We want a two-wheeled suction pool cleaner to sell under pool shops' own labels, about 40,000 a year. It's for owners of liner and polyester pools up to 10 x 5 m who are tired of pushing a brush. It hangs on the house filter pump through a 38 mm hose with the usual push-on cuff, drives itself about the floor and sends the dirt up to the pump's basket. Nothing electric goes in the water. Count on 0.3 bar of suction, and only 8 m³/h from the weaker pumps.

It should do at least 6 m/min while towing a hose that drags back with 10 N, and swallow debris up to 12 mm. It has to cover the whole floor: a new heading at least every 4 m, turns that aren't all alike, and no hose wound up in knots. It mustn't mark a liner. Standing without its hose it has to fit a carton of 340 x 250 x 250 mm, and with its first length of hose it should weigh no more than 2.5 kg dry. People will lean on it at the poolside, so take 400 N down on one wheel. It lives in chlorinated or salty water and in the sun.

We're plastics moulders, so use our presses. They run one material at a time, so no two-shot parts; side cores are fine. Small metal parts we turn or buy in. Assembly is by hand at a bench, with no glue and no welding. Factory cost should stay under €30, tooling aside, and I don't want to pay for a tool where an existing one can do two jobs. Owners must be able to change tyres and wheels at home with a screwdriver.

# The design

**What the water has to do**

The pump is the only source of power. At 6 m/min the machine must pull 10 N of hose, which is only 1 W. Flow is plentiful, so the difficulty is turning it into slow, strong wheel motion while 12 mm debris goes through the same passage. The other load cases are 400 N on one wheel at the poolside, and a machine stalled against a wall.

**A turbine that lets debris through**

A rigid paddle wheel has the same vane area in front and behind. If it seals on both sides, the pressures largely cancel; if it stands open behind, water bypasses it. Six folding vanes avoid both. They stand out in front, where the water rises, and fold on the way back.

The rotor sits 3.5 mm behind the centre of a 94 mm chamber, so the front wall is 50.5 mm from its axis and the rear wall 43.5 mm. An open vane reaches 49.3 mm, which leaves 1.2 mm. A lip on the hub takes the water's load, so the tip doesn't rub. The pocket between two open vanes is about 26 mm deep, and the swivel's bore is 33.8 mm.

I estimate a displacement of 160 cm³ a turn. Then 6.3 kPa, a fifth of the suction, gives 160 cm³ × 6.3 kPa / 2π = 0.16 N m.

**From 400 rpm to the wheels**

Wheels of 210 mm fit the carton, and turbine and gears fit between them. Each wheel has an inward-toothed ring of 150 teeth, driven by a 9-tooth pinion 70.5 mm ahead of the axle. The pinion shafts are 82.5 mm from the turbine. With a 15 mm pinion on the turbine, a direct pair over that distance would need a gear of 150 mm diameter. One idler would drive the machine backwards, because the turbine's front rises while a wheel's front must go down. Two idlers, of 24 and 26 teeth, give the right sense and lead to a 23-tooth coupling gear.

The ratio is 23/12 × 150/9 = 31.9. At 400 rpm the wheels turn at 12.5 rpm, or 8.3 m/min. Wheel torque is 0.16 × 31.9 = 5.1 N m for both. If the flooded plain bearings take half, as I estimate, 2.55 N m / 0.105 m leaves 24 N of pull.

**Turning without a gearbox**

A reversing gearbox would need another shaft and a clutch. Instead each wheel hub also carries an outward-toothed ring of 122 teeth inside the first. Moving the left pinion 5 mm from one ring to the other reverses that wheel, and the machine spins. The left shaft swings 1.9° about a crowned hexagon in the coupling gear. A slide with a stroke of 4.4 mm carries its outer end.

A cam with five notches moves the slide. Six equal stepped gears, 37 and 12 teeth, slow it by 859, so one cam turn covers 859/31.9 × 0.66 m = 17.8 m of wheel travel. With five gears it would be 5.8 m, barely 1.2 m for each run and spin together. The notches give spins of 110, 230, 180, 410 and 250°, with up to 70° more while the pinion is between the rings, so each ends at least 40° off the old heading. A spin of 330° could end near the old heading, and one of 380 or 270° only 20° off it; two runs would then make 5.4 m. A run and its spin together take 17.8/5 = 3.6 m of wheel travel, of which the run is about 2.7 m.

Two springs push the slide into the notches, with 27 N each on a lobe and 19 N each in reverse. That holds the pinion in the inner ring up to 87 N of tooth force. Rated torque, all of it on this pinion, gives at most 0.16 N m × 23/12 / 4.5 mm = 68 N.

**Wheels, and a person leaning on them**

Each wheel runs on a bought two-row bearing, 28 × 24 mm, with acetal rings and glass balls. Its octagonal bore slides on a stub axle moulded into the lower body. With 400 N at the tyre's middle, 21 mm from the wall, the axle's root sees 8.5 N m. A closed beam carries this into the body on the right, and three ribs do so on the left. A plain octagon would see nominally about 27 MPa there, and I estimate 40 to 50 MPa at its corners, which is close to what ASA stands. That is too little margin under someone leaning at the pool's edge. So two ribs, 3.5 mm thick, stand on each stub axle between side wall and bearing, with a groove between them that keeps the wall even. They go only upward, since the turbine shaft and a gear pin go in close beside the right axle. At the wall they leave nominally about 15 MPa. The thin part starts 12 mm from the load, where 4.8 N m gives about 16 MPa, or 23 to 29 MPa at the corners. Further out, two windows for the clip's barbs leave only a strip 5.2 mm wide along the axle's top. The bore parts it from the bottom over 4.6 mm, and the stress there isn't worked out yet.

A push-in clip holds each wheel; a shoulder bolt would add metal and a thread. The TPU tyre is a separate moulding stretched over keys, since the presses run one material, and it can be replaced. Three raised fins, up to 5 mm, rock the machine off obstacles.

**Closing the gap to the floor**

Suction needs a nearly closed space under the machine, yet the edges must give way. Four hinged segments at 53 mm pitch hang in front and four behind, each with an upper and a lower flap. The front ones run on rollers. Rigid cheeks close the sides 3.5 mm above the floor.

**What the presses ask for**

- Lower body, top cover and wheel hubs are ASA, for the sun. Turbine cover and throat are ABS.
- Gears, cam, slide, vanes, rollers and lower flaps are acetal, which runs wet without grease. Upper flaps are PP.
- Drive shafts are PBT with 30% glass, moulded in one piece with pinion and hexagon, and cored out to keep the walls even.
- Turbine shaft and pins are 316 stainless: turned quarter-inch bar, and plain pins.

Ribs and most bores have 0.6° of draft. Edges where two mould halves shut on each other lean 3.5°. Side cores form the lower body's bores and bearing housings. The cost aim decides the wheels: one hub, with both gear rings, serves both sides, although the right wheel never uses its inner ring. The six reduction gears also share one tool.

**Hose and bought parts**

There are no cables. The cuff pushes on to an acetal cone with a 1.2° taper, 38 mm across at its top. The cone turns freely in the turbine cover, so that the hose can unwind. Wheel bearings, leader hose and three 4.2 × 50 screws are bought; the pins and coiled springs are made to drawing outside.

**Building it and opening it**

The turbine shaft and pins go in from the sides, each pushed through its gears as these are held in place from above. The left shaft, its bush and the loaded slide follow. Then come the turbine cover with its swivel, and the top cover; the same three screws hold both. Wheels, skirts and throat go on last, without screws. An owner pries out a clip to take a wheel off.

**Check against the brief**

- 40,000 a year: suits moulding throughout.
- Hose fit: the cone's top is 38 mm across, for a 38 mm cuff; the cuff's grip on the taper is to be tested.
- No knots in the hose: the swivel turns without end; its friction under suction is to be tested.
- No electrics: met.
- 6 m/min on 8 m³/h: to be tested. At 400 rpm the turbine displaces 3.8 m³/h; how much leaks past the vanes is an estimate.
- 10 N of hose drag: 24 N calculated; bearing friction, and the tyres' grip under suction, to be tested.
- 12 mm debris: the passages are large enough; whether debris gets in under the front skirt, and twigs past the folding vanes, is to be tested.
- New heading within 4 m, with varied turns: met by calculation. Runs are about 2.7 m, the five spins differ, and with up to 70° more between the rings each still ends at least 40° off the old heading. The turns and the coverage of a whole pool are to be tested.
- Carton: met, 299 mm over the clips, and at most about 225 mm long and 218 mm high.
- 2.5 kg: estimated at 2.0 kg, to be weighed.
- 400 N on a wheel: not shown yet. The axles' corners see an estimated 23 to 29 MPa, a little over half of what ASA stands; the left axle's corners are the likeliest of these to fail. The section at the clip's windows has to be worked out, and the windows made smaller if it's too weak; the bearing's load rating must come from its maker. Then to be tested.
- Liner marks, salt, chlorine and sun: to be tested.
- One material per moulding, no glue or welding: met.
- Tyres and wheels changed with a screwdriver: met by layout; the effort of stretching a tyre is to be tested.
- €30: not costed; parts and bench time have to be priced before tools are ordered. The shared hub and gear tools, snap joints and plain bearings serve it.

Some weak spots stay open. There is no slip clutch, so against a wall the tyres must slip; whether they do so before a tooth gives has to be worked out for the turbine's peak of 0.4 N m. Above 87 N the pinion climbs out of reverse, and that peak, all of it on this pinion, gives 170 N. It needs stiffer springs or a torque limit, unless the tyre proves to slip first. The cheeks can catch on anything higher than 3.5 mm that the wheels miss; they need a yielding edge or more clearance. Dry, the machine nods on to its skirts, because only suction and the floating hose keep it upright; the buyer has yet to say whether it may.

design.py (build123d, millimetres) builds the pieces and their assembly, and ends with product, the parts list, where each made piece names the folder of its shop programs. Its other words: bodies: what moves as one, the first standing still; joins: how the copies of a body hold; joints: a tree, each at 0 in the pose drawn; couples: gears, screws, belts and cables; followers: pushed along until they touch; rolls: how it runs on the floor; springs: their two ends; order: each copy with the way it comes from, and how far; show: about six seconds of the product at work; along: threaded on before the wire is fixed; pushed: stays until it is moved on; wobbles: wheels off centre; yearly: how many are made in a year; spec: the ratings, loads, sizes and flows of such a product; drives: what moves each axis. Part 1 of 3:

FILE: design.py
"""Two-wheel suction pool cleaner: a water turbine drives both wheels, and a cam reverses the left one to steer.

The grille looks toward -y. The machine's right (drive gears) is at -x, its left (steering) at +x.
Pieces of the chassis are built about the wheel axis; angles about x run from the rear (+y) over the top.
"""

from functools import cache
from math import acos, atan2, cos, degrees, hypot, pi, radians, sin, tan

from build123d import *


WALL = 2.5
DRAFT = 0.6  # degrees, on ribs, bores and inner walls
SHUT_OFF = 3.5  # degrees, on the edges of windows where the two halves of a mould shut on each other
BLEND, ROOT, SWEPT = WALL / 2, 0.8, 0.6  # radii of inside corners: between walls, at the roots of ribs, and where vanes or a flange sweep them
GATE_SINK = 0.7  # the depth of the pockets that take a gate's vestige
CUT = Mode.SUBTRACT

# Wheels
TYRE_R = 105
AXLE_Z = TYRE_R
TYRE_IN, TYRE_OUT = 120, 145
TREAD_R, TREAD_T, TYRE_SIDE = 93, 3, 2.8
FINS, FIN_ROOT, FIN_TIP, FIN_CROWN, FIN_BLEND = 79, 3.2, 2.4, 0.6, 1.5
HUMP = (2.5, 5, 2.5)  # three raised fins that rock the machine off an obstacle
WEAR_GROUPS, WEAR_FINS, WEAR_R = (9, 35, 61), 9, 101
DISC_R, DISC_FLAT_R, DISC_X, DISC_EDGE_X = 83.5, 64, 145.9, 144.6
CROWN_R, CROWN_FOOT, CROWN_X = 28, 144.8, 149.3
RIM_R, RIM_IN = 79.5, 121
KEYS, KEY_W, SEAT_RIBS = 40, 3, 10  # round the rim, under the tyre, and in the bearing's seat
CLIP_R = 15.2
BEARING_BORE, BEARING_D, BEARING_W, BEARING_X = 14.6, 28, 24, 120.5  # seats of the pool cleaner wheel bearing, whose bore is an octagon
BALLS, BALL_TRACK, BALL_R, BALL_ROWS = 9, 11, 1.6, (3.5, 20.5)  # the middles of the tyre and the gear rings lie between its two rows
STUB_BORE, STUB_RIB, THRUST_X = 8, 14, 117.5  # the wheel's tube can come in as far as the ribs round the stub axle
PRONG = 4.4  # the width of the clip's prongs, which flats in the stub axle's bore turn toward its windows
CATCH_X, WINDOW_L, WINDOW_SILL = 132.5, 4.6, -PRONG / 2 - 0.4  # the windows of the stub axle in which the clip's barbs catch

# Gears
MODULE, SHIFT = 1.25, 0.3
ROTOR_TEETH, SMALL_TEETH, LARGE_TEETH, COUPLING_TEETH, REDUCTION_TEETH = 12, 24, 26, 23, 37
RING_MODULE, RING_SHIFT = 1, 0.35
PINION_TEETH, OUTER_RING_TEETH, INNER_RING_TEETH = 9, 150, 122
PINION_IN, PINION_OUT = 119.5, 134
BACKLASH = 0.2
GEAR_X, GEAR_W = -37, 12
STAGE_X, STAGE_PITCH, STAGES, DISC_W = 38.6, 5.5, 6, 4.6
STAGE_ADDENDUM, STAGE_ROOT = 1.05, 0.4 * MODULE  # a reduction gear has long teeth on its disc, and round roots, for the cam's torque
SHAFT_D, PIN_D, PIN_CHAMFER, RUN = 6.35, 4, 0.8, 0.25  # the turbine shaft is quarter-inch bar
HEXAGON = 7  # couples both drive shafts to their gear

# Axes, as (y, z) from the wheel axis
TURBINE = (12, 0)
DRIVE = (-RING_MODULE * (OUTER_RING_TEETH - PINION_TEETH) / 2, 0)
SMALL = (TURBINE[0] - MODULE * (ROTOR_TEETH + SMALL_TEETH) / 2, 0)
REDUCTION = (TURBINE[0] - MODULE * (ROTOR_TEETH + REDUCTION_TEETH) / 2, 0)
TO_SMALL, TO_COUPLING, SPAN = MODULE * (SMALL_TEETH + LARGE_TEETH) / 2, MODULE * (LARGE_TEETH + COUPLING_TEETH) / 2, SMALL[0] - DRIVE[0]
DIP = acos((TO_SMALL**2 + SPAN**2 - TO_COUPLING**2) / (2 * TO_SMALL * SPAN))  # the large gear sits low, between its two mates
LARGE = (SMALL[0] - TO_SMALL * cos(DIP), -TO_SMALL * sin(DIP))

# Turbine
CHAMBER, CHAMBER_R, CHAMBER_X = (8.5, 0), 47, 27.2  # the rotor stands behind the chamber's centre
VANES, VANE_X, VANE_T, VANE_CHORD, VANE_BOW, VANE_TIP = 6, 26.3, 1.8, 32.5, 6, 1.6
SOCKET_R, SOCKET_D, HUB_R, HUB_END = 20, 5.5, 24, 43.4
VANE_ROOT, VANE_OPEN, VANE_SHUT = 5.2, 51, 92  # the chord's angle from the radius
VANE_LIP, SEAL_TO = 22, 244  # degrees of an open vane's bow that lie on the hub's lip, and where the wall that it seals against begins
SWIVEL_Y, NECK_Z = -9, 58
ARM_Z, ARM_TOP, RAIL_T, RAIL_YS = 17, 25, 2.6, (SMALL[0] - 14, SMALL[0] + 9)  # the turbine cover's ladder arm
CONE_R, CONE_TOP = 20.3, 108

# Steering
CAM_R, CAM_X, CAM_W = 40, 98, 7
CAM_SPINS = (110, 230, 180, 410, 250)  # degrees that the machine turns in each notch; while the pinion is between the rings it adds up to 70
CAM_DROP, CAM_CLIMB = (65, 65), (35, 10)  # slopes of a notch's flanks, at the foot and at the top
CAM_LAG = 5.8  # degrees of the cam that the wheel already reverses on the flanks
PLAY = 0.1  # springs and tooth force take up this radial play in cam, roller, bush and seat, and they are placed so
CAM_AXIS, CAM_ROLLER_R, POST_R = (TURBINE[0] + PLAY, 0), 6, 3.5
CAM_ROLLER = (CAM_AXIS[0] - CAM_R - CAM_ROLLER_R + 0.04, 0)  # the springs press it on
ROLLER_POST, BUSH, BUSH_SEAT = (CAM_ROLLER[0] + PLAY, 0), (DRIVE[0] - PLAY, 0), (DRIVE[0] - 2 * PLAY, 0)
STEER_X = CAM_X + CAM_W / 2  # roller, bush and springs act in one plane, so that the slide doesn't cock
BALL_X, BUSH_W, BUSH_R, JOURNAL_R = -25, 10, 7.5, 6  # the left shaft swings about its ball end
SWING = -DRIVE[0] - RING_MODULE * (INNER_RING_TEETH + PINION_TEETH) / 2
STROKE = SWING * (STEER_X - BALL_X) / (PINION_OUT - BALL_X) + 4 * PLAY  # in reverse the tooth force takes the plays of bush and seat up the other way
SWING_ANGLE = degrees((STROKE - 2 * PLAY) / (STEER_X - BALL_X))
WHEEL_RATIO = COUPLING_TEETH / ROTOR_TEETH * OUTER_RING_TEETH / PINION_TEETH
CAM_RATIO = (REDUCTION_TEETH / ROTOR_TEETH) ** STAGES
SPIN_RATE = CAM_RATIO / WHEEL_RATIO * (1 + OUTER_RING_TEETH / INNER_RING_TEETH) * TYRE_R / (TYRE_IN + TYRE_OUT)  # the machine's spin for a degree of the cam
SLIDE_IN, SLIDE_OUT, SLIDE_NOSE, SLIDE_H, SLIDE_FRONT, SLIDE_REAR, SLIDE_STEP = 79.2, 114.6, 9.7, 17, -62, -47, -77
SLIDE_ARM = 6.5  # the roller's arm runs in a slot of the side wall, as the slide's second guide
# Each spring gives 27 N, and 19 N in reverse: together they keep the pinion in the inner ring up to 87 N of tooth force
SPRING_D, SPRING_WIRE, SPRING_COILS, SPRING_FITTED, SPRING_FREE, SPRING_Z = 7, 0.9, 14, 17, 32, 13.5
SPRING_REAR = SLIDE_REAR - WALL
SPRING_FRONT, SPRING_RIB = SPRING_REAR - SPRING_FITTED, 2.2
SPRING_IN, SPRING_OUT = STEER_X - SPRING_D / 2 - 0.3, STEER_X + SPRING_D / 2 + 0.3

# Lower body
BODY_X, BODY_FRONT, BODY_REAR, SIDE_DRAFT = 111.2, -92.5, 42, 0.75
BODY_GATE = 13  # the width of the gate on the front rim; a pocket inside the top cover's lip takes its vestige
CHEEK_FRONT, CHEEK_Z = -52, -101.5
TROUGH_REAR, TROUGH_Z, TROUGH_R = -54.3, -26.5, 21
BAY_FRONT, FLOOR_Z, FLOOR_T = -48.7, -46, 2.8
CORNER_X, CORNER_REAR = 86, 58.5
SLOTS, SLOT_PITCH, SLOT_W, SLOT_TOP, SLOT_REAR = 34, 6.45, 3, -5.5, -73.5
MID_Y, THROAT_X, THROAT_Y = 5, 31, 19
RAMP_IN, RAMP_OUT = -57.25, -94
BARB_Z, BARB_X = RAMP_IN + 2.4, THROAT_X + 0.65  # the crest of the throat's barbs
SUPPORT_X, TUBE_END, PIN_TUBE, SHAFT_TUBE, GUTTER = -43.8, -75, 5, 6.2, 5.3
RIGHT_BOX, LEFT_BOX, PIN_WALL = -63.2, 76.1, 72.2
LUG, LUG_R, LUG_X = (73.5, 0), 15.5, 90
NOTCH_R = 10  # the rotor's pinions pass the chamber's walls with room for the shaft's play and bending
BOSS_R, SLEEVE_R, SEAT_R = 4.2, 8.7, SHAFT_D / 2 + 0.06
REDUCTION_PIN_X = 31.5
REDUCTION_PIN_L = CAM_X - 0.5 - REDUCTION_PIN_X  # the cam's face keeps it in
SHAFT_END = THRUST_X - 0.5  # the turbine shaft runs on through the left wall's boss
RETAINER_X, RETAINER_T, GROOVE_D, GROOVE_W = -104.4, 2.2, 4.4, 2.4
RETAINER_W = 6.8  # leaves its legs room to spring open in their slot
SCREWS = ((0, -47), (-35.5, 31), (35.5, 31))
SCREW_D, SCREW_L, SCREW_Z, POST_H = 4.2, 50, 32.5, 30

# Top cover
COVER_X, COVER_LEAN, COVER_FRONT, COVER_SINK = 118, 1.25, 93.5, 3
BARREL_H, FLARE = 76.5, ((88, 0), (94, 0.9), (100, 4.1), (106, 8.2), (112, 12.3), (119, 17))
COLLAR_X, COLLAR_NOSE, COLLAR_TOP, COLLAR_REAR, COLLAR_BLEND = 44, -63, 81.5, 61.5, 1.5
DISH_X, DISH_Y, DISH_Z = 33.5, 42, 67

# Skirts
SEGMENTS, SEGMENT, FLAP_X = 4, 53, 26.1
HINGE = (-22, -51)
FLAP_L, FLAP_HANG, FLAP_T = 33, 23, 2.4
KNEE = (HINGE[0] - FLAP_L * sin(radians(FLAP_HANG)), HINGE[1] - FLAP_L * cos(radians(FLAP_HANG)))
HINGE_PIN, KNEE_PIN, ROLLER_PIN = 4, 5.4, 6
BRACKET_X, BRACKET_R = 10.5, 4.3
PIN_END, KEYHOLE = 23, 7.6  # a skirt and its bracket slide outward by the keyhole's length
ROLLER_R, DRUM_IN, ROLLER_MOUTH = 13.5, 10.5, 165
FLAP_LIFT, KNEE_LIFT, KNEE_DROP = {-1: 47, 1: 73}, {-1: 82, 1: 90}, 8  # front and rear row: up to the underside, and down to the tails
ROLLER = (-37, ROLLER_R - AXLE_Z - KNEE[1])  # from the knee

# Hose; the path is (outward, up) from the swivel's axis
CUFF_R, CUFF_FROM, CUFF_TO = 22.5, 76, 139
HOSE_R, HOSE_GROOVE, HOSE_PITCH, HOSE_BEARING = 20.7, 2.4, 5.7, 29
HOSE_PATH = ((0, CUFF_TO), (8, 186), (43, 229), (95, 244), (163, 227), (238, 172), (308, 100), (334, 73))


# ---- Features ----


def lean(depth, angle=DRAFT):
    return abs(depth) * tan(radians(angle))


def polar(r, angle, about=(0, 0)):
    return (about[0] + r * cos(radians(angle)), about[1] + r * sin(radians(angle)))


def outline(corners):
    """A face through corners (u, v) or (u, v, fillet radius)."""
    area = sum(a[0] * b[1] - b[0] * a[1] for a, b in zip(corners, [*corners[1:], corners[0]]))
    face = Face(Wire.make_polygon([c[:2] for c in (corners if area > 0 else corners[::-1])]))
    for u, v, *r in corners:
        if r:
            face = face.fillet_2d(r[0], [min(face.vertices(), key=lambda p: hypot(p.X - u, p.Y - v))])
    return face


def disc(r, at=(0, 0)):
    return Face(Wire([Edge.make_circle(r, Plane((*at, 0)))]))


def oblong(u0, u1, v0, v1, r=0):
    return outline([(u, v, r) if r else (u, v) for u, v in ((u0, v0), (u1, v0), (u1, v1), (u0, v1))])


def bow(a, mid, b, thick):
    """A curved strip with round ends, on the arc a, mid, b."""
    face = Face(Wire([Edge.make_three_point_arc(a, mid, b)]).offset_2d(thick / 2))
    return face if face.normal_at().Z > 0 else -face


def prism(section, axis, start, end, draft=0):
    """The section, drawn in (y, z), (z, x) or (x, y), extruded along that axis; a positive draft narrows it toward the end."""
    plane = {"X": Plane.YZ, "Y": Plane.ZX, "Z": Plane.XY}[axis].offset(start)
    way = plane.z_dir * (1 if end > start else -1)
    solid = Solid.extrude(plane * section.face(), way * abs(end - start))
    if draft:
        sides = [f for f in solid.faces() if abs(f.normal_at().dot(way)) < 0.5]
        solid = solid.draft(sides, Plane(plane.origin, z_dir=way), draft)
    return solid


def pad(section, axis, start, end, draft=0, mode=Mode.ADD):
    add(prism(section, axis, start, end, draft), mode=mode)


def revolved(profile, axis="X", at=(0, 0)):
    """A profile of (radius, place along the axis) turned about X or Z."""
    if axis == "Z":
        return Pos(*at) * Solid.revolve(Plane.XZ * outline(profile), 360, Axis.Z)
    return Pos(0, *at) * Solid.revolve(Plane.XZ * outline([(t, r, *f) for r, t, *f in profile]), 360, Axis.X)


def turn(profile, axis="X", at=(0, 0), mode=Mode.ADD):
    add(revolved(profile, axis, at), mode=mode)


def corners(shape, inside=True):
    """The edges where two faces meet in a sharp inside corner, or in an outside one."""
    sides, found = {}, []
    for face in shape.faces():
        for edge in face.edges():
            sides.setdefault(edge, []).append((edge, face))
    for (edge, face), (_, other) in (pair for pair in sides.values() if len(pair) == 2):
        a, b = face.normal_at(edge @ 0.5), other.normal_at(edge @ 0.5)
        if a.get_angle(b) > 30 and (a.cross(b).dot(edge % 0.5) < 0) == inside:
            found.append(edge)
    return found


def blend(part, r, where=lambda p: True):
    """Rounds the inside corners of the part being built whose middles lie where asked."""
    fillet([e for e in corners(part.part) if where(e @ 0.5)], r)


def eased(tool, r, where=lambda p: True):
    """A cutting solid with those of its outside corners rounded, so that it leaves round inside corners."""
    tool = tool.solid()
    return tool.fillet(r, [e for e in corners(tool, False) if where(e @ 0.5)])


def both(shape):
    return [shape, shape.mirror(Plane.YZ)]


def teeth(count, module, shift=0, grow=0, addendum=1, dedendum=1.25, play=BACKLASH / 2):
    """An involute gear's outline with a tooth on +u; grow moves all flanks outward, for draft."""
    pitch = module * count / 2
    base, pressure = pitch * cos(radians(20)), radians(20)
    root, tip = pitch + module * (shift - dedendum) + grow, pitch + module * (shift + addendum) + grow
    thick = module * (pi / 2 + 2 * shift * tan(pressure)) - play + 2 * grow / cos(pressure)

    def half(r):
        a = acos(min(base / r, 1))
        return degrees(thick / (2 * pitch) + tan(pressure) - pressure - tan(a) + a)

    foot = base if base > root - grow + 0.2 else root
    edges = []
    for k in range(count):
        at = 360 * k / count
        up, down = ([polar(r, at + s * half(r)) for r in (foot, (foot + tip) / 2, tip)] for s in (-1, 1))
        low = [polar(root, at - half(foot)), polar(root, at + half(foot)), polar(root, at + 360 / count - half(foot))]
        flank = (lambda p: Edge.make_three_point_arc(*p)) if count < 100 else (lambda p: Edge.make_line(p[0], p[2]))
        tooth = [flank(up), Edge.make_line(up[2], down[2]), flank(down[::-1])]
        if foot > root:
            tooth = [Edge.make_line(low[0], up[0]), *tooth, Edge.make_line(down[0], low[1])]
        edges += [*tooth, Edge.make_line(low[1], low[2])]
    return Wire(edges)


def toothed(stations, at=(0, 0), phase=0, **gear):
    """Teeth along X through stations (x, grow)."""
    wires = [Plane.YZ.offset(x) * teeth(grow=grow, **gear) for x, grow in stations]
    return Solid.make_loft(wires, ruled=True).rotate(Axis.X, phase).translate((0, *at))


def meshing(phase, count, at, other_count, other_at):
    """The angle of a gear that meshes with one standing at this phase."""
    line = degrees(atan2(other_at[1] - at[1], other_at[0] - at[0]))
    return line + 180 + 180 / other_count - (phase - line) * count / other_count


def hexagon(across, sides=6, at=(0, 0)):
    return outline([polar(across / 2 / cos(pi / sides), 360 * (k + 0.5 * (sides == 8)) / sides, at) for k in range(sides)])


def jaws(pin, mouth, at=(0, 0), side=1, play=0.15, bite=0.35):
    """The room for a pin that snaps in from the direction mouth: its seat, a throat that one jaw narrows, and a lead-in."""
    r, neck = pin / 2, pin / 2 - bite
    lip = (r + play) * sin(acos(neck / (r + play))) + 0.4
    way = outline([(0, -side * r), (lip, -side * r), (lip + 5, -side * (r + 1.2)), (lip + 5, side * (neck + 1.5)), (lip, side * neck), (0, side * neck)])
    return (disc(r + play) + way.rotate(Axis.Z, mouth)).translate((*at, 0))


# ---- Lower body ----

REAR_HINGE = (2 * MID_Y - HINGE[0], HINGE[1])
SKIRT_X = SEGMENTS * SEGMENT / 2
INNER_X = BODY_X - 2.8
RAMP_SLOPE = (RAMP_IN - RAMP_OUT) / (SKIRT_X - THROAT_X)
TAB_X, TAB_W = BARB_X + 0.12, 11  # the square-cut end of a keel's tab runs from here down to its tip
TAB_Z = BARB_Z - (TAB_X - THROAT_X) / RAMP_SLOPE
FLOOR_TOP = FLOOR_Z + FLOOR_T
RAMP_T, BOX_Z, APRON_Z, LIP_Y, GUSSET_X = 2.9, 20.3, -29, HINGE[0] - 6.4, 9.5
BEAM_FRONT, BEAM_REAR = SMALL[0] - PIN_TUBE - 0.3, MID_Y + THROAT_Y + 0.2
THROAT_KEY = 3  # a block in one rear corner of the throat's opening lets the throat in only one way round


def trough(inset=0, roof=False, back=0.8):
    """The section of the grille's trough; at the two shaft housings a round roof closes it."""
    front, rear, low, high = BODY_FRONT + inset, TROUGH_REAR - inset, TROUGH_Z + inset, BOX_Z - inset
    top = [(rear - 0.6, high, 13 - inset), (front + 6, high, 17 - inset), (front + 1.9, 0), (front + 0.1, -2.5)] if roof else [(front, 0)]
    return outline([(front + back, low, TROUGH_R - inset), (rear - 0.5, low, *[BLEND] * bool(inset)), (rear, 0), *top])


def bay(inset=0, low=FLOOR_Z):
    """The gear bay: it steps back at both ends for the cam, and an apron slopes from its front wall to the skirts."""
    x, step, front, rear, corner = BODY_X + 2, CORNER_X + inset, BAY_FRONT + inset, BODY_REAR - inset, CORNER_REAR - inset
    plan = outline([(-x, front), (x, front), (x, corner), (step, corner), (step, rear), (-step, rear), (-step, corner), (-x, corner)])
    rise = inset * 1.4
    apron = outline([(BAY_FRONT, APRON_Z + rise), (LIP_Y, FLOOR_Z + rise), (LIP_Y + 5, FLOOR_Z + rise - 4.2), (BAY_FRONT - 1, FLOOR_Z - 6)])
    return prism(plan, "Z", 0, low, DRAFT) - prism(apron, "X", -x - 1, x + 1)


def ramp_side(inset=0, side=1, start=THROAT_X, top=-40):
    """What lies above the keel's underside, which falls from the throat to the side wall."""
    z = lambda x: RAMP_IN - RAMP_SLOPE * (x - THROAT_X) + inset
    return prism(outline([(top, side * start), (top, side * 200), (z(200), side * 200), (z(start), side * start)]), "Y", -50, 50)


def throat_way(inset=0):
    """Between the ends of the two keels, which lean in from the tips of their tabs to the chamber's foot."""
    half = THROAT_X + lean(TAB_Z - CHEEK_Z, SHUT_OFF) - inset
    return prism(oblong(-half, half, -80, 80), "Z", CHEEK_Z, -38, SHUT_OFF)


def ramp(inset=0):
    keel = ramp_side(inset, start=CHAMBER_X) & prism(oblong(0, BODY_X + 9, MID_Y - THROAT_Y + inset, MID_Y + THROAT_Y - inset), "Z", -39, -110, DRAFT)
    return keel - throat_way()


def drum(wall=0, half=40):
    """The turbine chamber's bore, or the same a wall further out. From throat to rim its front runs true to the rotor, just clear of the open vanes."""
    r = CHAMBER_R + wall
    seal = r + TURBINE[0] - CHAMBER[0]
    start = polar(seal, SEAL_TO, TURBINE)
    tangent = degrees(atan2(start[1], start[0] - CHAMBER[0]) + acos(r / hypot(start[0] - CHAMBER[0], start[1])))
    section = Wire([Edge.make_three_point_arc(polar(r, tangent, CHAMBER), polar(r, 45, CHAMBER), polar(r, 180, CHAMBER)),
                    Edge.make_three_point_arc(polar(seal, 180, TURBINE), polar(seal, 210, TURBINE), start), Edge.make_line(start, polar(r, tangent, CHAMBER))])
    return prism(Face(section), "X", -half, half)


def chamber_sides():
    return prism(oblong(-CHAMBER_X, CHAMBER_X, -60, 70), "Z", 0, -50, DRAFT)


def slide_pocket(wall=0):
    front, step = BUSH_SEAT[0] - SLIDE_NOSE - 0.6 - wall, SLIDE_STEP - wall
    nose, high, rear, tail = SLIDE_NOSE + 0.25 + wall, SLIDE_H + 0.25 + wall, SLIDE_REAR + STROKE + 0.7, REDUCTION[0] + 4.5
    half = [(front, nose), (step, nose), (step, high), (rear, high), (rear, SLIDE_ARM + 0.25), (tail, SLIDE_ARM + 0.25)]
    return outline(half + [(y, -z) for y, z in half[::-1]])


def spring_ribs():
    """Two ribs in the slide's pocket: a ramp lifts each spring off the slide's fork as the slide goes in, and a shoulder keeps it in line"""
    plan = outline([(LEFT_BOX + 1, SLIDE_STEP - 1), (BODY_X - 0.5, SLIDE_STEP - 1), (BODY_X - 0.5, SPRING_FRONT - 2), (SPRING_OUT, SPRING_FRONT),
                    (SPRING_IN, SPRING_FRONT), (SPRING_IN, SPRING_FRONT + 3), (LEFT_BOX + 1, SPRING_FRONT + 3.3)])
    blade = lambda z: prism(oblong(SLIDE_STEP - 2, SLIDE_FRONT, z - SPRING_RIB / 2, z + SPRING_RIB / 2), "X", SPRING_IN - 3, BODY_X, DRAFT)
    root = lambda z: prism(oblong(SLIDE_STEP - 2, SLIDE_FRONT, z - SPRING_RIB / 2, z + SPRING_RIB / 2), "X", SPRING_IN - 3, LEFT_BOX, -DRAFT)
    return [(blade(z) + root(z)) & prism(plan, "Z", -SLIDE_H, SLIDE_H) for z in (-SPRING_Z, SPRING_Z)]


def lug_section(inset=0):
    front, r = CORNER_REAR - WALL + inset, LUG_R - inset
    return outline([(front, -30 + inset), (LUG[0] + r - 3, -28 + inset, 9 - inset), (LUG[0] + r, 0), (LUG[0] + r - 0.3, r, r - 0.6), (front + 2.3, r, r - 1.2),
                    (front + 2, 0), (front, 0)])


def chamber_rim(width, high):
    """The tongue on the chamber's rim."""
    x, front, rear = CHAMBER_X, CHAMBER[0] - CHAMBER_R, CHAMBER[0] + CHAMBER_R
    return prism(oblong(-x - width, x + width, front - width, rear + width), "Z", 0, high) - prism(oblong(-x, x, front, rear), "Z", -1, high + 1)


@cache
def body_rooms():
    """What lies open to the top: gear bay, the keel's hollows, trough, turbine chamber and the drive gears' notch."""
    left, right = (GEAR_X + s * (GEAR_W / 2 + 0.4 + lean(APRON_Z, SHUT_OFF)) for s in (-1, 1))
    with BuildPart() as bays:
        add([bay(WALL, FLOOR_TOP), *both(ramp(RAMP_T))])
        pad(oblong(-INNER_X, INNER_X, -120, 120), "Z", 0, -110, SIDE_DRAFT, Mode.INTERSECT)
        pad(oblong(-CHAMBER_X - WALL, CHAMBER_X + WALL, BAY_FRONT, CORNER_REAR + 5), "Z", 0, FLOOR_Z, -DRAFT, CUT)
        # A closed beam from the keel up to the gear tubes, with two gussets on top, carries the right stub axle
        pad(oblong(-BODY_X, SUPPORT_X - 1, BEAM_FRONT, BEAM_REAR), "Z", 0, CHEEK_Z, -DRAFT, CUT)
    between_walls = lambda p: p.Z < 0 and abs(p.X - SUPPORT_X) > 1.5 and (p.Z > FLOOR_TOP + 0.1 or abs(p.X) > THROAT_X + 2)
    with BuildPart() as rooms:
        add([eased(room, BLEND, between_walls) for room in bays.solids()])
        add(prism(trough(WALL, back=lean(TROUGH_Z + WALL, SHUT_OFF)), "X", -BODY_X, BODY_X) & prism(oblong(RIGHT_BOX, LEFT_BOX, -120, 0), "Z", 0, -30, DRAFT))
        add(eased(drum() & chamber_sides(), SWEPT, lambda p: abs(p.X) > 1 and p.Z < 0))
        pad(oblong(left, right, TROUGH_REAR - 7, BAY_FRONT + 5), "Z", 0, TROUGH_Z + WALL, SHUT_OFF)
        pad(oblong(left, right, BAY_FRONT - 3, BAY_FRONT + 5), "Z", 0, APRON_Z + 1.4, SHUT_OFF)
    return rooms.part


def top_cuts():
    """Notches for the rotor, pilot holes for the screws, the retainer's slot, and the square-cut ends of the two tabs that hold the throat."""
    notch = prism(disc(NOTCH_R, TURBINE) + oblong(TURBINE[0] - NOTCH_R, TURBINE[0] + NOTCH_R, 0, 5), "X", -CHAMBER_X - WALL - 0.5, CHAMBER_X + WALL + 0.5)
    pilots = [revolved([(0, 1), (2.2, 1), (2.2, 0), (1.7, -0.8), (1.7 - lean(20), -21), (0, -21)], "Z", at) for at in SCREWS]
    slot = prism(oblong(RETAINER_X - RETAINER_T / 2 - 0.15, RETAINER_X + RETAINER_T / 2 + 0.15, TURBINE[0] - 4, TURBINE[0] + 4), "Z", -6.5, 3)
    end = outline([(TAB_Z, THROAT_X), (BARB_Z + 1, THROAT_X - lean(BARB_Z + 1 - TAB_Z, SHUT_OFF)), (BARB_Z + 1, TAB_X + RAMP_SLOPE)])
    tab = prism(end, "Y", -20, 20) & prism(oblong(0, 40, MID_Y - TAB_W, MID_Y + TAB_W), "Z", BARB_Z + 1, TAB_Z - 1, SHUT_OFF)
    return [notch, *pilots, slot, *both(tab)]


def underside_hollows():
    # Holes from below that core out the rear screw bosses and the reduction pin's post
    bosses = [revolved([(0, FLOOR_Z - 1), (2.5, FLOOR_Z - 1), (2.5 - lean(23), -23.5), (0, -23.5)], "Z", at) for at in SCREWS[1:]]
    post = prism(oblong(CHAMBER_X + WALL + 0.6, STAGE_X - 2.6, REDUCTION[0] - 3.2, REDUCTION[0] + 3), "Z", FLOOR_Z - 1, -6, DRAFT)
    return [*bosses, eased(post, ROOT, lambda p: p.Z > FLOOR_Z)]


def lug_cores(out):
    """The bore of the left rear lug, and the hollow under it."""
    hollow = prism(lug_section(WALL) & oblong(0, 120, -40, -7), "X", LUG_X + WALL, out, -DRAFT) - prism(disc(LUG_R - 1, LUG), "X", LUG_X, out + 1, DRAFT)
    return [eased(hollow, ROOT, lambda p: p.X < LUG_X + WALL + 0.1), prism(disc(LUG_R - 3.3, LUG), "X", LUG_X - 1, out, -DRAFT)]


def stub_bore(out):
    """The clip's way into a stub axle: two flats take its prongs, and a cone leads them in; the upright slot keeps the wall even."""
    r, flat, mouth = STUB_BORE / 2 + 0.1, PRONG / 2 + 0.3, BEARING_X + BEARING_W
    section = (disc(r) & oblong(-r - 1, r + 1, -flat, flat)) + oblong(-1.2, 1.2, -r - 0.3, r + 0.3)
    lead = revolved([(0, mouth - 3), (flat - 0.2, mouth - 3), (r + 0.7, mouth), (r + 0.7, out), (0, out)])
    return prism(section, "X", mouth, INNER_X - 1, DRAFT) + lead


def hinge_holes(out):
    """The holes of the skirts' two end sockets, each with a slot over it that cores the corner out."""
    section = lambda y, z: disc(HINGE_PIN / 2 + 0.15, (y, z)) + oblong(y - 1.2, y + 1.2, z, FLOOR_Z)
    return [prism(section(*at), "X", SKIRT_X - BRACKET_X - 0.2, out, -DRAFT) for at in (HINGE, REAR_HINGE)]


def right_hollows(out=-BODY_X - 10):
    """What the right side core forms: the inside of the beam and the keel, the room under the large gear's tube, and the bearing housing."""
    # The core leaves two openings in the right side wall, behind the wheel
    front, rear, edge = BAY_FRONT + WALL, MID_Y + THROAT_Y - RAMP_T + 0.1, LARGE[0] + PIN_TUBE + 2
    apron = lambda y: APRON_Z + 1.35 + (y - front) * (FLOOR_Z - APRON_Z) / (LIP_Y - BAY_FRONT)
    under = outline([(front, apron(front)), (edge, apron(edge)), (edge, LARGE[1] - 0.7), (LARGE[0], LARGE[1] - 0.7), (LARGE[0], LARGE[1] - PIN_TUBE - 0.4),
                     (front, LARGE[1] - PIN_TUBE - 0.4)])
    tubes = [oblong(SMALL[0] - 2.1, SMALL[0] + 2.8, -5, -1.2), oblong(TURBINE[0] - 3.8, TURBINE[0] + 3.8, -5, -1.6)]  # it reaches into the gear tubes
    beam = oblong(SMALL[0] - 2.1, rear, FLOOR_TOP, -RAMP_T - 0.4) + tubes
    keel = prism(oblong(2 * MID_Y - rear, rear, -135, FLOOR_TOP + 1), "X", SUPPORT_X + 0.8, out, -DRAFT) & ramp_side(RAMP_T, -1, top=-30)
    ribs = oblong(DRIVE[0] - 1.5, DRIVE[0] + 1.5, -30, 30) + oblong(DRIVE[0] - 30, DRIVE[0] + 30, -1.5, 1.5)
    housing = prism(trough(WALL + 0.4, True), "X", RIGHT_BOX - 2.6, out, -DRAFT)
    quarters = (housing - prism(ribs, "X", RIGHT_BOX, -BODY_X - 1, DRAFT)) & prism(oblong(-120, 0, -40, 40), "X", 0, -BODY_X - 0.5)
    mouth = housing & prism(oblong(-120, 0, -40, 40), "X", -BODY_X, out)
    sleeve = prism(disc(SLEEVE_R, DRIVE), "X", RIGHT_BOX + 1, out, -DRAFT)
    rooms = [*(prism(room, "X", SUPPORT_X - WALL, out, -DRAFT) for room in (beam, under)), keel]
    return [*(eased(room, BLEND, lambda p: out + 1 < p.X < SUPPORT_X) for room in rooms),
            *(eased(room, ROOT, lambda p: p.X > -BODY_X) for room in quarters.solids()), mouth, sleeve]


def gutter():
    """The inside of the half pipe that joins the two upper gear tubes."""
    return prism(outline([(0.05 - GUTTER, -5.8, 4.7), (GUTTER - 0.05, -5.8, 4.7), (GUTTER, 0), (-GUTTER, 0)]), "X", SUPPORT_X - 0.5, -INNER_X + 0.1)


def beam_gussets():
    side = prism(outline([(-1, -INNER_X - 1), (STUB_RIB, -INNER_X - 1), (STUB_RIB, 2 - INNER_X), (0, TUBE_END - 7), (-1, TUBE_END - 7)]), "Y", -20, 20)
    return [prism(oblong(-BODY_X, TUBE_END, *sorted((s * (GUTTER + 0.1), s * (GUTTER + 2.6)))), "Z", -1, STUB_RIB, DRAFT) & side for s in (-1, 1)]


def right_bores(out=-BODY_X - 40):
    """Seats of the gear pins and the turbine shaft, and the bores of stub axle and lug."""
    r = PIN_D / 2 + 0.06
    pins = [revolved([(0, SUPPORT_X + 1), (r, SUPPORT_X + 1), (r, TUBE_END), (r + 0.1, TUBE_END), (r + 0.1 + lean(out - TUBE_END), out), (0, out)], at=at)
            for at in (SMALL, LARGE)]
    shaft = revolved([(0, SUPPORT_X + 1), (SEAT_R, SUPPORT_X + 1), (SEAT_R, SUPPORT_X - 3), (SEAT_R + lean(out - SUPPORT_X, DRAFT), out), (0, out)], at=TURBINE)
    return [*pins, shaft, *(c.mirror(Plane.YZ) for c in (stub_bore(-out), *lug_cores(-out), *hinge_holes(-out)))]


def left_hollows(out=BODY_X + 2):
    """What the left side core forms: the slide's pocket, the hollow round it, the shaft's oblong hole and a window."""
    corner = prism(trough(WALL + 0.4, True) & oblong(-120, 0, -40, 4), "X", LEFT_BOX + 2.6, out, -DRAFT) - prism(slide_pocket(2.5), "X", LEFT_BOX,
        out + 1, DRAFT)
    pocket = [eased(prism(slide_pocket(), "X", BODY_X + 2, LEFT_BOX + 2.6, DRAFT), ROOT, lambda p: p.X < BODY_X),
              prism(slide_pocket(), "X", BODY_X + 2, out + 1, -DRAFT)]
    hole = prism(oblong(DRIVE[0] - 7.5, DRIVE[0] + 11, -7.5, 7.5, 7), "X", LEFT_BOX - 1, LEFT_BOX + 3)
    window = prism(outline([(19, -36, 2), (44, -36, 2), (52, -28), (52, -5, 2), (19, -5, 2)]), "X", INNER_X - 2, out, -DRAFT)
    return [*(eased(room, SWEPT, lambda p: p.X < out - 1) for room in corner.solids()), *pocket, hole, window]


def left_bores(out=BODY_X + 40):
    pin_seat = prism(disc(SEAT_R, REDUCTION), "X", REDUCTION_PIN_X, out)
    return [pin_seat, prism(disc(SEAT_R, TURBINE), "X", INNER_X - 2, out), stub_bore(out), *lug_cores(out), *hinge_holes(out)]


def stub_axle():
    """A drafted octagon, on which the bearing's inner ring slides up to two ribs: it stands still, and comes off with the wheel."""
    end, across = BEARING_X + BEARING_W - 0.2, BEARING_BORE - 0.1
    with BuildPart() as stub:
        pad(hexagon(across + 2 * lean(BEARING_X - INNER_X), 8), "X", INNER_X, end, DRAFT)
        turn([(0, INNER_X), (12, INNER_X), (12, end - 5.6), (across / 2 - 0.85, end), (0, end)], mode=Mode.INTERSECT)
        steps = outline([(0, INNER_X + 1), (STUB_RIB, INNER_X + 1), (STUB_RIB, THRUST_X), (BALL_TRACK - 1, THRUST_X), (BALL_TRACK - 1, BEARING_X),
                         (0, BEARING_X)])
        # The ribs stiffen the axle from the side wall to the bearing; the groove between them keeps the wall even
        add([prism(steps, "Y", -6, 6) & prism(oblong(INNER_X, BEARING_X + 1, *sorted((s * 1.5, s * 5))), "Z", 0, STUB_RIB, DRAFT) for s in (-1, 1)])
    return stub.part


def axle_ribs():
    """Ribs outside the left wall, which carry the wheel's overhang down to the keel."""
    with BuildPart() as ribs:
        for y in (-6, 0, TURBINE[0]):
            pad(oblong(INNER_X + 0.5, THRUST_X, y - 1.7, y + 1.7), "Z", 0, -82, DRAFT)
        pad(outline([(-46, THRUST_X), (-83, THRUST_X), (-83, INNER_X + 1)]), "Y", -20, 20, 0, CUT)
    return ribs.part


def barb_windows():
    return [prism(oblong(CATCH_X - WINDOW_L, CATCH_X, *sorted((s * 2.6, s * 9))), "Z", WINDOW_SILL, 9, -DRAFT) for s in (-1, 1)]


def end_socket(at):
    """The block of a skirt hinge's socket at the left side wall."""
    front, rear = at[0] - BRACKET_R - 0.6 * (at == HINGE), at[0] + BRACKET_R
    return prism(oblong(SKIRT_X - BRACKET_X, SKIRT_X + 2, front, rear), "Z", FLOOR_Z + 0.5, at[1] - BRACKET_R, DRAFT)


def middle_socket(at, outward):
    """The top and the outer side of a skirt hinge's middle socket; the throat closes it from below."""
    y, z, r = *at, HINGE_PIN / 2 + 0.15
    rib = lambda half, a, b, low: prism(oblong(-half, half, *sorted((y + outward * a, y + outward * b))), "Z", low, -30, -DRAFT)
    with BuildPart() as socket:
        add([rib(CHAMBER_X + 0.5, 0.3, -1.5, z + 3.4), rib(BRACKET_X, 0.3, -1.5, z + r), rib(BRACKET_X, r + 0.05, BRACKET_R, z - BRACKET_R)])
        if at == HINGE:
            pad(oblong(-BRACKET_X, BRACKET_X, LIP_Y + 1, y - r - 1), "Z", z - 0.5, -30)
        add([drum(1), body_rooms()], mode=CUT)
    return socket.part


def keyhole(y):
    """A bracket goes up through the wide end and slides outward into the narrow one."""
    hole = oblong(SEGMENT + 3 - KEYHOLE, SEGMENT + BRACKET_X + 0.3 - KEYHOLE, y - 3.7, y + 3.7) + oblong(SEGMENT, SEGMENT + BRACKET_X + 0.1, y - 1.7, y + 1.7)
    return prism(hole, "Z", FLOOR_Z - 1, FLOOR_TOP + 0.4)


def grille_slots():
    plan = oblong(-SLOT_W / 2, SLOT_W / 2, BODY_FRONT - 4, SLOT_REAR)
    with BuildPart() as slot:
        pad(plan, "Z", SLOT_TOP, TROUGH_Z - 2, -DRAFT)
        pad(disc(SLOT_W / 2, (SLOT_TOP, 0)), "Y", BODY_FRONT - 4, BODY_FRONT + 3.3)
        pad(trough(3.6), "X", -3, 3, 0, CUT)
    return [place * slot.part for place in GridLocations(SLOT_PITCH, 0, SLOTS, 1).local_locations]

def make_lower_body():
    cheek = Face(Wire([
        *Wire.make_polygon([(-72, TROUGH_Z), (-72, -22), (TROUGH_REAR - 2, -22), (TROUGH_REAR - 2, 0), (CORNER_REAR, 0), (CORNER_REAR - 1.5, -84)],
                           close=False).edges(),
        Edge.make_three_point_arc((CORNER_REAR - 1.5, -84), (0, CHEEK_Z), (CHEEK_FRONT, -87)), Edge.make_line((CHEEK_FRONT, -87), (CHEEK_FRONT - 1, -66)),
        Edge.make_three_point_arc((CHEEK_FRONT - 1, -66), (-58.5, -44), (-72, TROUGH_Z))]))
    above = lambda x0, x1, y0=-120, y1=120: prism(oblong(x0, x1, y0, y1), "Z", 0, 25, DRAFT)
    with BuildPart() as body:
        # Tub: trough, gear bay, keel, side cheeks and the chamber's lower half
        pad(trough(), "X", -BODY_X, BODY_X)
        add([bay(), *both(ramp()), *both(prism(cheek, "X", 100, BODY_X + 1) - prism(oblong(0, SKIRT_X + 0.4, -120, 120), "Z", 0, -110, -0.55))])
        pad(oblong(LEFT_BOX, BODY_X, TROUGH_REAR - 2, BAY_FRONT + 1), "Z", 0, -BOX_Z, DRAFT)
        pad(oblong(-BODY_X, BODY_X, -120, 120), "Z", 0, -110, SIDE_DRAFT, Mode.INTERSECT)
        add(drum(WALL) & prism(oblong(-CHAMBER_X - WALL, CHAMBER_X + WALL, -60, 70), "Z", 0, -55, DRAFT))
        blend(body, BLEND, lambda p: p.Z < FLOOR_Z + 0.1 and abs(p.X) > THROAT_X + 9 and abs(p.Y - MID_Y) < THROAT_Y + 1)  # the roots of the keels
        blend(body, ROOT, lambda p: abs(p.X) > LEFT_BOX + 1 and BAY_FRONT < p.Y < LIP_Y - 5)  # where the bay's front wall and apron meet cheeks and web
        add(axle_ribs())
        blend(body, ROOT, lambda p: p.X > INNER_X + 1 and abs(p.Y - MID_Y) < THROAT_Y and p.Z > -60)
        blend(body, BLEND, lambda p: p.Y > BODY_REAR - 1 and p.Z > FLOOR_Z + 5 and abs(p.X) < CORNER_X + 1)  # the steps of the rear wall
        # The apron is recessed under the chamber, so that the wall stays even
        recess = prism(oblong(-CHAMBER_X + 0.1, CHAMBER_X - 0.1, BAY_FRONT + WALL, BODY_REAR - WALL), "Z", FLOOR_Z, -WALL, DRAFT) - drum(WALL)
        add([body_rooms(), *(eased(room, ROOT, lambda p: p.Z > FLOOR_Z + 0.1) for room in recess.solids())], mode=CUT)
        # Underside: lip before the front hinges, gussets and sockets
        ribs = [prism(oblong(-CHAMBER_X - 0.5, CHAMBER_X + 0.5, LIP_Y, LIP_Y + 1.8), "Z", FLOOR_Z, -30, -DRAFT) - drum(1) - body_rooms(),
                middle_socket(HINGE, -1), middle_socket(REAR_HINGE, 1)]
        slope = [(LIP_Y - 9, FLOOR_Z + 8), (LIP_Y + 0.5, FLOOR_Z - 4)]
        gussets = [prism(outline([*slope, (LIP_Y + 0.5, FLOOR_Z + 0.5)]), "X", x - 0.8, x + 0.8)
                   for x in (SEGMENT - GUSSET_X, SEGMENT + GUSSET_X, SKIRT_X - GUSSET_X)]
        gussets.append((prism(oblong(GUSSET_X - 0.8, GUSSET_X + 0.8, LIP_Y - 8.9, LIP_Y + 0.4), "Z", FLOOR_Z - 4, -15, -DRAFT)
                        & prism(outline([*slope, (LIP_Y + 1, -10), (LIP_Y - 10, -10)]), "X", 0, 20)) - drum(1))
        lip = prism(oblong(-SKIRT_X - 2, SKIRT_X + 2, LIP_Y, LIP_Y + 1.8), "Z", FLOOR_Z, HINGE[1] - 0.5, DRAFT)
        add([*ribs, lip, *(m for part in (*gussets, end_socket(HINGE), end_socket(REAR_HINGE)) for m in both(part))])
        blend(body, ROOT, lambda p: abs(p.Y - LIP_Y - 1.8) < 0.1 and abs(p.Z - FLOOR_Z) < 0.1 and abs(p.X) > THROAT_X)
        # Throat opening, the slits that free its two spring tabs, keyholes and grille
        opening = prism(oblong(-CHAMBER_X - WALL, CHAMBER_X + WALL, MID_Y - THROAT_Y, MID_Y + THROAT_Y), "Z", -39, -52, -DRAFT)
        add([opening & chamber_sides(), opening & prism(oblong(-40, 40, -40, 40), "Z", FLOOR_Z, -52)], mode=CUT)
        slits = [prism(oblong(THROAT_X - 1, 56, y - 0.7, y + 0.7), "Z", -72, -50, DRAFT) for y in (MID_Y - TAB_W, MID_Y + TAB_W)]
        add([*(m for part in (*slits, keyhole(HINGE[0]), keyhole(REAR_HINGE[0])) for m in both(part)), *grille_slots()], mode=CUT)
        pad(oblong(THROAT_X - THROAT_KEY, THROAT_X + 1, MID_Y + THROAT_Y - THROAT_KEY + 0.2, MID_Y + THROAT_Y - 0.1), "Z", FLOOR_Z + 0.5, RAMP_IN + 1, DRAFT)
        # Chamber rim and screw bosses
        bosses = [revolved([(0, 0), (BOSS_R, 0), (BOSS_R + lean(44), FLOOR_TOP - 1), (0, FLOOR_TOP - 1)] if x
                           else [(0, 0), (BOSS_R, 0), (BOSS_R - lean(24), -24), (0, -24)], "Z", (x, y)) for x, y in SCREWS]
        ties = both(prism(oblong(CHAMBER_X + 1.5, SCREWS[2][0] - 2.5, SCREWS[2][1] - 2.2, SCREWS[2][1] + 2.2), "Z", 0, FLOOR_TOP - 1, -DRAFT))
        add([chamber_rim(1.1, 2), *bosses, *ties])
        # Side walls above the rim, shaft housings, and the walls that carry the pins
        for side, high in ((-1, 11), (1, BOX_Z)):
            crest = outline([(TROUGH_REAR - 6, 0), (CORNER_REAR, 0), (CORNER_REAR - 0.3, 5), (22, STUB_RIB), (-20, STUB_RIB), (-36, high),
                             (TROUGH_REAR - 6, high)])
            add(prism(crest, "X", side * 100, side * 120) & above(*sorted((side * INNER_X, side * BODY_X))))
        add([prism(trough(0, True), "X", RIGHT_BOX, -BODY_X) & above(-BODY_X, RIGHT_BOX),
             prism(trough(0, True) + oblong(-70, BAY_FRONT + WALL, 0, BOX_Z), "X", LEFT_BOX, BODY_X) & above(LEFT_BOX, BODY_X, y1=BAY_FRONT + WALL)])
        for y, z in ((SLIDE_STEP, SLIDE_NOSE), (DRIVE[0] - SLIDE_NOSE - 0.8, 4)):  # steps that keep the left roof's wall even
            pad(oblong(LEFT_BOX - 1, INNER_X, BODY_FRONT, y - WALL), "Z", z + WALL, BOX_Z, -DRAFT, CUT)
        add(prism(oblong(SUPPORT_X - WALL, SUPPORT_X, BAY_FRONT + 1, TURBINE[0] + 13.5), "Z", 0, FLOOR_Z + 0.5, -DRAFT) & bay(1, FLOOR_Z + 1))
        post = outline([(REDUCTION[0] - 5.2, 5.4, 4.9), (REDUCTION[0] + 5.2, 5.4, 4.9), (REDUCTION[0] + 5.9, -60), (REDUCTION[0] - 5.9, -60)])
        for x0, x1, top in ((CHAMBER_X + WALL + 0.4, STAGE_X - 0.8, 6), (CHAMBER_X + 1, STAGE_X - 3, 0), (PIN_WALL + 0.3, PIN_WALL + 2.8, 6)):
            add(prism(post, "X", x0 - 1, x1 + 1) & prism(oblong(x0, x1, -60, 0), "Z", top, FLOOR_Z + 0.5, -DRAFT))
        # A web from the outer post to the bay's front wall holds the last reduction gears in mesh while the cam lifts the slide
        add(prism(oblong(PIN_WALL + 0.3, PIN_WALL + 2.8, BAY_FRONT + 1, REDUCTION[0]), "Z", 6, FLOOR_Z + 0.5, -DRAFT) & bay(1, FLOOR_Z + 1))
        blend(body, ROOT, lambda p: PIN_WALL - 0.5 < p.X < PIN_WALL + 3.6 and BAY_FRONT + 1 < p.Y < REDUCTION[0] + 7 and FLOOR_TOP - 0.1 < p.Z < -1)
        pad(oblong(BAY_FRONT + 1, LARGE[0], LARGE[1] - 7, LARGE[1]), "X", SUPPORT_X - 1, -INNER_X - 1)  # ties the large gear's tube to the wall
        add([*underside_hollows(), *right_hollows(), *left_hollows(), gutter()], mode=CUT)
        # Gear tubes, which run on as open troughs to the side wall; rear lugs and stub axles
        tubes = [revolved([(0, SUPPORT_X), (r, SUPPORT_X), (r - lean(67), 0.3 - BODY_X), (0, 0.3 - BODY_X)], at=at)
                 - prism(oblong(at[0] - 7, at[0] + 7, at[1], 9), "X", TUBE_END, -INNER_X)
                 for at, r in ((TURBINE, SHAFT_TUBE), (SMALL, PIN_TUBE), (LARGE, PIN_TUBE))]
        web = prism(disc(GUTTER + 3.6), "X", SUPPORT_X - 1, -INNER_X - 1, DRAFT) & prism(oblong(-12, 12, -12, 0), "X", 0, -BODY_X)
        web -= [gutter(), *(prism(disc(4, at), "X", 0, -BODY_X) for at in (SMALL, TURBINE))]
        lug = prism(lug_section(), "X", LUG_X - 1, BODY_X) & (above(LUG_X, INNER_X, 0) + prism(oblong(LUG_X, INNER_X, 0, 120), "Z", 0, -35, DRAFT))
        ledge = prism(oblong(TURBINE[0] + 3.8, TURBINE[0] + 6, -0.6, 1.8), "X", RETAINER_X + 3, -INNER_X - 0.5)  # the retainer's tab lies on it
        add([*tubes, ledge, web, *both(lug), *both(prism(disc(LUG_R - 1.5, LUG), "X", LUG_X + 1, BODY_X + 6)), *both(stub_axle() - barb_windows())])
        pad(oblong(INNER_X + 0.5, THRUST_X, TURBINE[0], CORNER_REAR - 0.5), "Z", 0, -2.8)  # ties the turbine shaft's boss back to the rear wall
        pad(disc(5.8, TURBINE), "X", INNER_X + 0.5, THRUST_X)
        add([*beam_gussets(), *spring_ribs()])
        blend(body, SWEPT, lambda p: abs(abs(p.X) - BODY_X) < 0.3 and p.Z > 4 and abs(p.Y) < BEARING_BORE / 2 + 1)  # the roots of the stub axles
        blend(body, ROOT, lambda p: abs(p.X - BODY_X) < 0.3 and -3 < p.Z < -1 and THROAT_Y < p.Y < CORNER_REAR - 5)  # under the tie to the rear wall
        upright = lambda p: abs(p.Z - FLOOR_TOP / 2) < 2 and BEAM_REAR < p.Y < BODY_REAR - 5
        blend(body, SWEPT, lambda p: upright(p) and min(abs(abs(p.X) - CHAMBER_X - WALL), abs(p.X - SUPPORT_X + WALL)) < 0.5)  # the bosses' ties, and the beam
        add([*right_bores(), *left_bores(), *top_cuts()], mode=CUT)
    return body.part


# ---- Covers and swivel ----


def arch(x, high, inset):
    """The barrel's section at x: half an ellipse whose centre lies a little under the rim, for draft."""
    turns = [radians(-4 + 188 * k / 20) for k in range(21)]
    points = [(x, (COVER_FRONT - inset) * cos(t), (high + COVER_SINK - inset) * sin(t) - COVER_SINK) for t in turns]
    return Wire([Edge.make_spline([Vector(p) for p in points], parameters=list(range(21))), Edge.make_line(points[-1], points[0])])


def flare(x):
    rise = [(a, p, b, q) for (a, p), (b, q) in zip(FLARE, FLARE[1:]) if a <= abs(x) <= b]
    return next((p + (q - p) * (abs(x) - a) / (b - a) for a, p, b, q in rise), 0)


def nose(half, front, middle, rear):
    """A plan that is half an ellipse in front and square behind."""
    curve = Edge.make_ellipse(middle - front, half, Plane((0, middle, 0), x_dir=(0, -1, 0), z_dir=(0, 0, 1)), -90, 90)
    return [curve, Edge.make_line((half, middle), (half, rear)), Edge.make_line((half, rear), (-half, rear)), Edge.make_line((-half, rear), (-half, middle))]


def oval(half_x, half_y, y, z):
    return Wire([Edge.make_ellipse(half_y, half_x, Plane((0, y, z), x_dir=(0, 1, 0), z_dir=(0, 0, 1)))])


def collar(inset):
    """The raised collar round the swivel, which runs back over the turbine as a hump."""
    top, low = COLLAR_TOP - inset, -8
    plans = [Pos(0, 0, z) * Wire(nose(COLLAR_X - inset + lean(COLLAR_TOP - z, 3), COLLAR_NOSE + inset - lean(COLLAR_TOP - z, 5), SWIVEL_Y, 80))
             for z in (low, top + 1)]
    side = Face(Wire([
        Edge.make_line((-90, low), (-90, top)), Edge.make_line((-90, top), (0, top)),
        Edge.make_spline([Vector(0, top), Vector(28 - inset * 0.5, 72 - inset * 0.87), Vector(50 - inset * 0.93, 42 - inset * 0.37),
                          Vector(COLLAR_REAR + 0.8 - inset, low)], [Vector(1, 0), Vector(0.1, -1)]),
        Edge.make_line((COLLAR_REAR + 0.8 - inset, low), (-90, low))]))
    hump = Solid.make_loft(plans, ruled=True) & prism(side, "X", -60, 60)
    hump = hump.solid()
    return hump.fillet(3 - inset, [e for e in hump.edges()
                                     if e.center().Z > 30 and e.length > 5 and (abs(e.center().X) > 35 and e.bounding_box().size.Y > 5 or e.center().Y < -40)])


@cache
def cover_form(inset=0):
    """The top cover's outside as a solid, or the same shape an inset further in."""
    stations = [k * 119 / 24 for k in range(-24, 25)]
    steep = lambda x: hypot(1, (flare(min(abs(x) + 3, 119)) - flare(abs(x) - 3)) / (min(abs(x) + 3, 119) - abs(x) + 3)) - 1
    waist = Face(Wire([Edge.make_three_point_arc((6 - inset * 0.5, BARREL_H + 1.2 - inset), (32 - inset * 0.95, 48 - inset * 0.3),
                                                 (BODY_REAR + 0.8 - inset, -12)),
                       Edge.make_line((BODY_REAR + 0.8 - inset, -12), (120, -12)), Edge.make_line((120, -12), (120, 100)),
                       Edge.make_line((120, 100), (6 - inset * 0.5, 100)), Edge.make_line((6 - inset * 0.5, 100), (6 - inset * 0.5, BARREL_H + 1.2 - inset))]))
    with BuildPart() as form:
        add(Solid.make_loft([arch(x, BARREL_H + flare(x) - inset * steep(x), inset) for x in stations]))
        add(prism(waist, "X", -100, 100) & prism(oblong(-CORNER_X - inset, CORNER_X + inset, -10, 130), "Z", -13, 101, -1), mode=CUT)
        add(collar(inset))
        add(prism(oblong(-COVER_X + inset, COVER_X - inset, -130, 130), "Z", -2 * inset, 110, COVER_LEAN), mode=Mode.INTERSECT)
        add(Solid.make_loft([oval(DISH_X + inset + lean(z - COLLAR_TOP, 4) * (1 if z > COLLAR_TOP else -1),
                                  DISH_Y + inset + lean(z - COLLAR_TOP, 4) * (1 if z > COLLAR_TOP else -1), SWIVEL_Y - 5, z)
                             for z in (DISH_Z - inset, COLLAR_TOP + 3)], ruled=True), mode=CUT)
        if not inset:  # blends round the dish's rim and the collar's root
            fillet(form.edges(Select.NEW), COLLAR_BLEND)
            root = lambda p: abs(p.X) < COLLAR_X + 3 and 30 < p.Z < BARREL_H + 0.1 and (p.Y < COLLAR_NOSE - 1 or abs(p.X) > COLLAR_X and p.Y < 38)
            fillet([e for e in form.edges() if root(e @ 0.5)], COLLAR_BLEND)
            blend(form, ROOT)  # the dish's floor and the ends of the waist
        else:  # round inside corners at the end plates, the waist and the collar
            fillet([e for e in corners(form.part, False) if e.length > 45 and (e @ 0.5).Z > 30 and abs((e @ 0.5).Y - 6.5) > 1], BLEND)
        for at in SCREWS:  # wells for the screws
            turn([(0, SCREW_Z - inset), (4.3 + inset * 0.65, SCREW_Z - inset), (4.3 + inset * 0.65 + lean(55), 85), (0, 85)], "Z", at, CUT)
    return form.part


def cover_openings():
    """The end plates' arches, and their notches for the drive shafts and the lugs' sleeves."""
    window = lambda front, rear, high, r: outline([(front, 0), (front, -9), (rear, -9), (rear, 0), (rear - lean(high, SHUT_OFF), high, r),
                                                   (front + lean(high, SHUT_OFF), high, r)])
    arches, shafts = window(-45, 53, 64, 32), window(DRIVE[0] - 9, DRIVE[0] + 12, 8.6, 8)
    sleeves = disc(LUG_R - 1.2, LUG) + oblong(LUG[0] - LUG_R + 1.2, LUG[0] + LUG_R - 1.2, -9, 0)
    return [s for f in (arches, shafts, sleeves) for s in both(prism(f, "X", COVER_X - 8, COVER_X + 5))]


def make_top_cover():
    with BuildPart() as cover:
        add(cover_form())
        pad(outline([(-COVER_FRONT - 1.9, -4), (BODY_FRONT - 0.25, -4), (BODY_FRONT - 0.25, 0), (BODY_FRONT + 0.6, 0), (BODY_FRONT + 0.6, 1.2),
                     (-COVER_FRONT - 1.7, 1.2, 0.8)]), "X", -COVER_X + 0.1, COVER_X - 0.1)  # lip over the grille
        pad(oblong(-BODY_GATE / 2 - 2, BODY_GATE / 2 + 2, BODY_FRONT - 0.25 - GATE_SINK, BODY_FRONT, 0.4), "Z", 0, -4, -DRAFT, CUT)
        add(cover_form(WALL) & prism(oblong(-130, 130, -130, 130), "Z", 0, 100), mode=CUT)
        add(cover_openings(), mode=CUT)
        pad(disc(CONE_R + 6, (0, SWIVEL_Y)), "Z", DISH_Z - 4, DISH_Z + 1, 0, CUT)
        for at in SCREWS:
            pad(disc(SCREW_D / 2 + 0.25, at), "Z", SCREW_Z - 4, SCREW_Z + 1, 0, CUT)
    return cover.part


def hood(inset=0):
    """The turbine cover's outside as a solid, or the same shape an inset further in."""
    x, r, low = CHAMBER_X + WALL - inset, CHAMBER_R + WALL - inset, -2 * inset
    with BuildPart() as form:
        pad(disc(r, CHAMBER) + outline([(CHAMBER[0] - r, -6), (CHAMBER[0], -6), (CHAMBER[0], r - 0.5), (CHAMBER[0] - r + 4.5, r - 0.5, 5 - inset),
                                        (CHAMBER[0] - r, 0)]), "X", -40, 40)
        add(prism(oblong(-x, x, -60, 70), "Z", low, 60, DRAFT), mode=Mode.INTERSECT)
        turn([(0, 20), (26.6 - inset, 20), (26 - inset, NECK_Z - 1.5 * inset), (0, NECK_Z - 1.5 * inset)], "Z", (0, SWIVEL_Y))
        if inset:
            fillet([e for e in corners(form.part, False) if (e @ 0.5).Z > 0], SWEPT)
        else:
            blend(form, BLEND)
    return form.part


def make_turbine_cover():
    with BuildPart() as cover:
        add(hood())
        for x, y in SCREWS:  # posts that the screws pass through, each tied to the wall
            turn([(0, 0), (4.3, 0), (4.3 - lean(POST_H), POST_H), (0, POST_H)], "Z", (x, y))
            pad(oblong(*sorted((x, x * 0.78)), y - 1.2, y + 1.2) if x else oblong(-1.2, 1.2, y, y + 10), "Z", 0, POST_H - 2, DRAFT)
        blend(cover, SWEPT, lambda p: 1 < p.Z < POST_H - 5)
        for y in RAIL_YS:  # ladder arm: two rails and a bar whose fingers keep the gear pins in
            pad(oblong(TUBE_END - 2, -CHAMBER_X, y - RAIL_T / 2, y + RAIL_T / 2), "Z", ARM_Z, ARM_TOP, DRAFT)
        pad(oblong(TUBE_END - 3.3, TUBE_END - 0.4, LARGE[0] - 4, TURBINE[0] + 7), "Z", ARM_Z, ARM_TOP, DRAFT)
        pad(oblong(TUBE_END - 3.3, TUBE_END - 0.4, LARGE[0] - 4, TURBINE[0] + 7), "Z", ARM_Z, 6.5, DRAFT)
        for y, z in (SMALL, LARGE):
            pad(oblong(TUBE_END - 3.15, TUBE_END - 0.55, y - PIN_D / 2 + 0.2, y + PIN_D / 2 - 0.2), "Z", 6.5, z - 1, DRAFT)
        add(hood(WALL), mode=CUT)
        add(prism(oblong(-CHAMBER_X - 1.2, CHAMBER_X + 1.2, CHAMBER[0] - CHAMBER_R - 1.2, CHAMBER[0] + CHAMBER_R + 1.2), "Z", -1, 2.1), mode=CUT)
        pad(disc(NOTCH_R, TURBINE), "X", -CHAMBER_X - WALL - 1, CHAMBER_X + WALL + 1, 0, CUT)
        pad(disc(CONE_R + 0.7, (0, SWIVEL_Y)), "Z", NECK_Z - 5, NECK_Z + 1, 0, CUT)
        for at in SCREWS:
            pad(disc(SCREW_D / 2 + 0.15, at), "Z", POST_H + 1, -1, -DRAFT, CUT)
    return cover.part


CONE_FOOT = NECK_Z - 1.5 * WALL - 0.25
RING_Z, RING_H, RING_ROOM = NECK_Z + 1.2, 4.75, 0.25  # the room lets the ring click in behind the bead


def cone_radius(z):
    """The taper that takes a 38 mm pool hose cuff."""
    return 19 + (CONE_TOP - z) * tan(radians(1.2))


def make_swivel_cone():
    bead = RING_Z + RING_H + RING_ROOM
    with BuildPart() as cone:
        turn([(CONE_R - 2.2, CONE_FOOT - 2.4), (CONE_R + 2.7, CONE_FOOT - 2.4), (CONE_R + 2.7, CONE_FOOT), (CONE_R + 0.35, CONE_FOOT), (CONE_R + 0.35, RING_Z),
              (CONE_R - 0.1, RING_Z),
              (CONE_R - 0.1, bead), (CONE_R + 0.3, bead + 0.1), (CONE_R + 0.3, bead + 0.6), (cone_radius(bead + 3), bead + 3),
              (cone_radius(CONE_TOP - 0.6), CONE_TOP - 0.6), (18.4, CONE_TOP), (16.9, CONE_TOP)], "Z")
    return cone.part
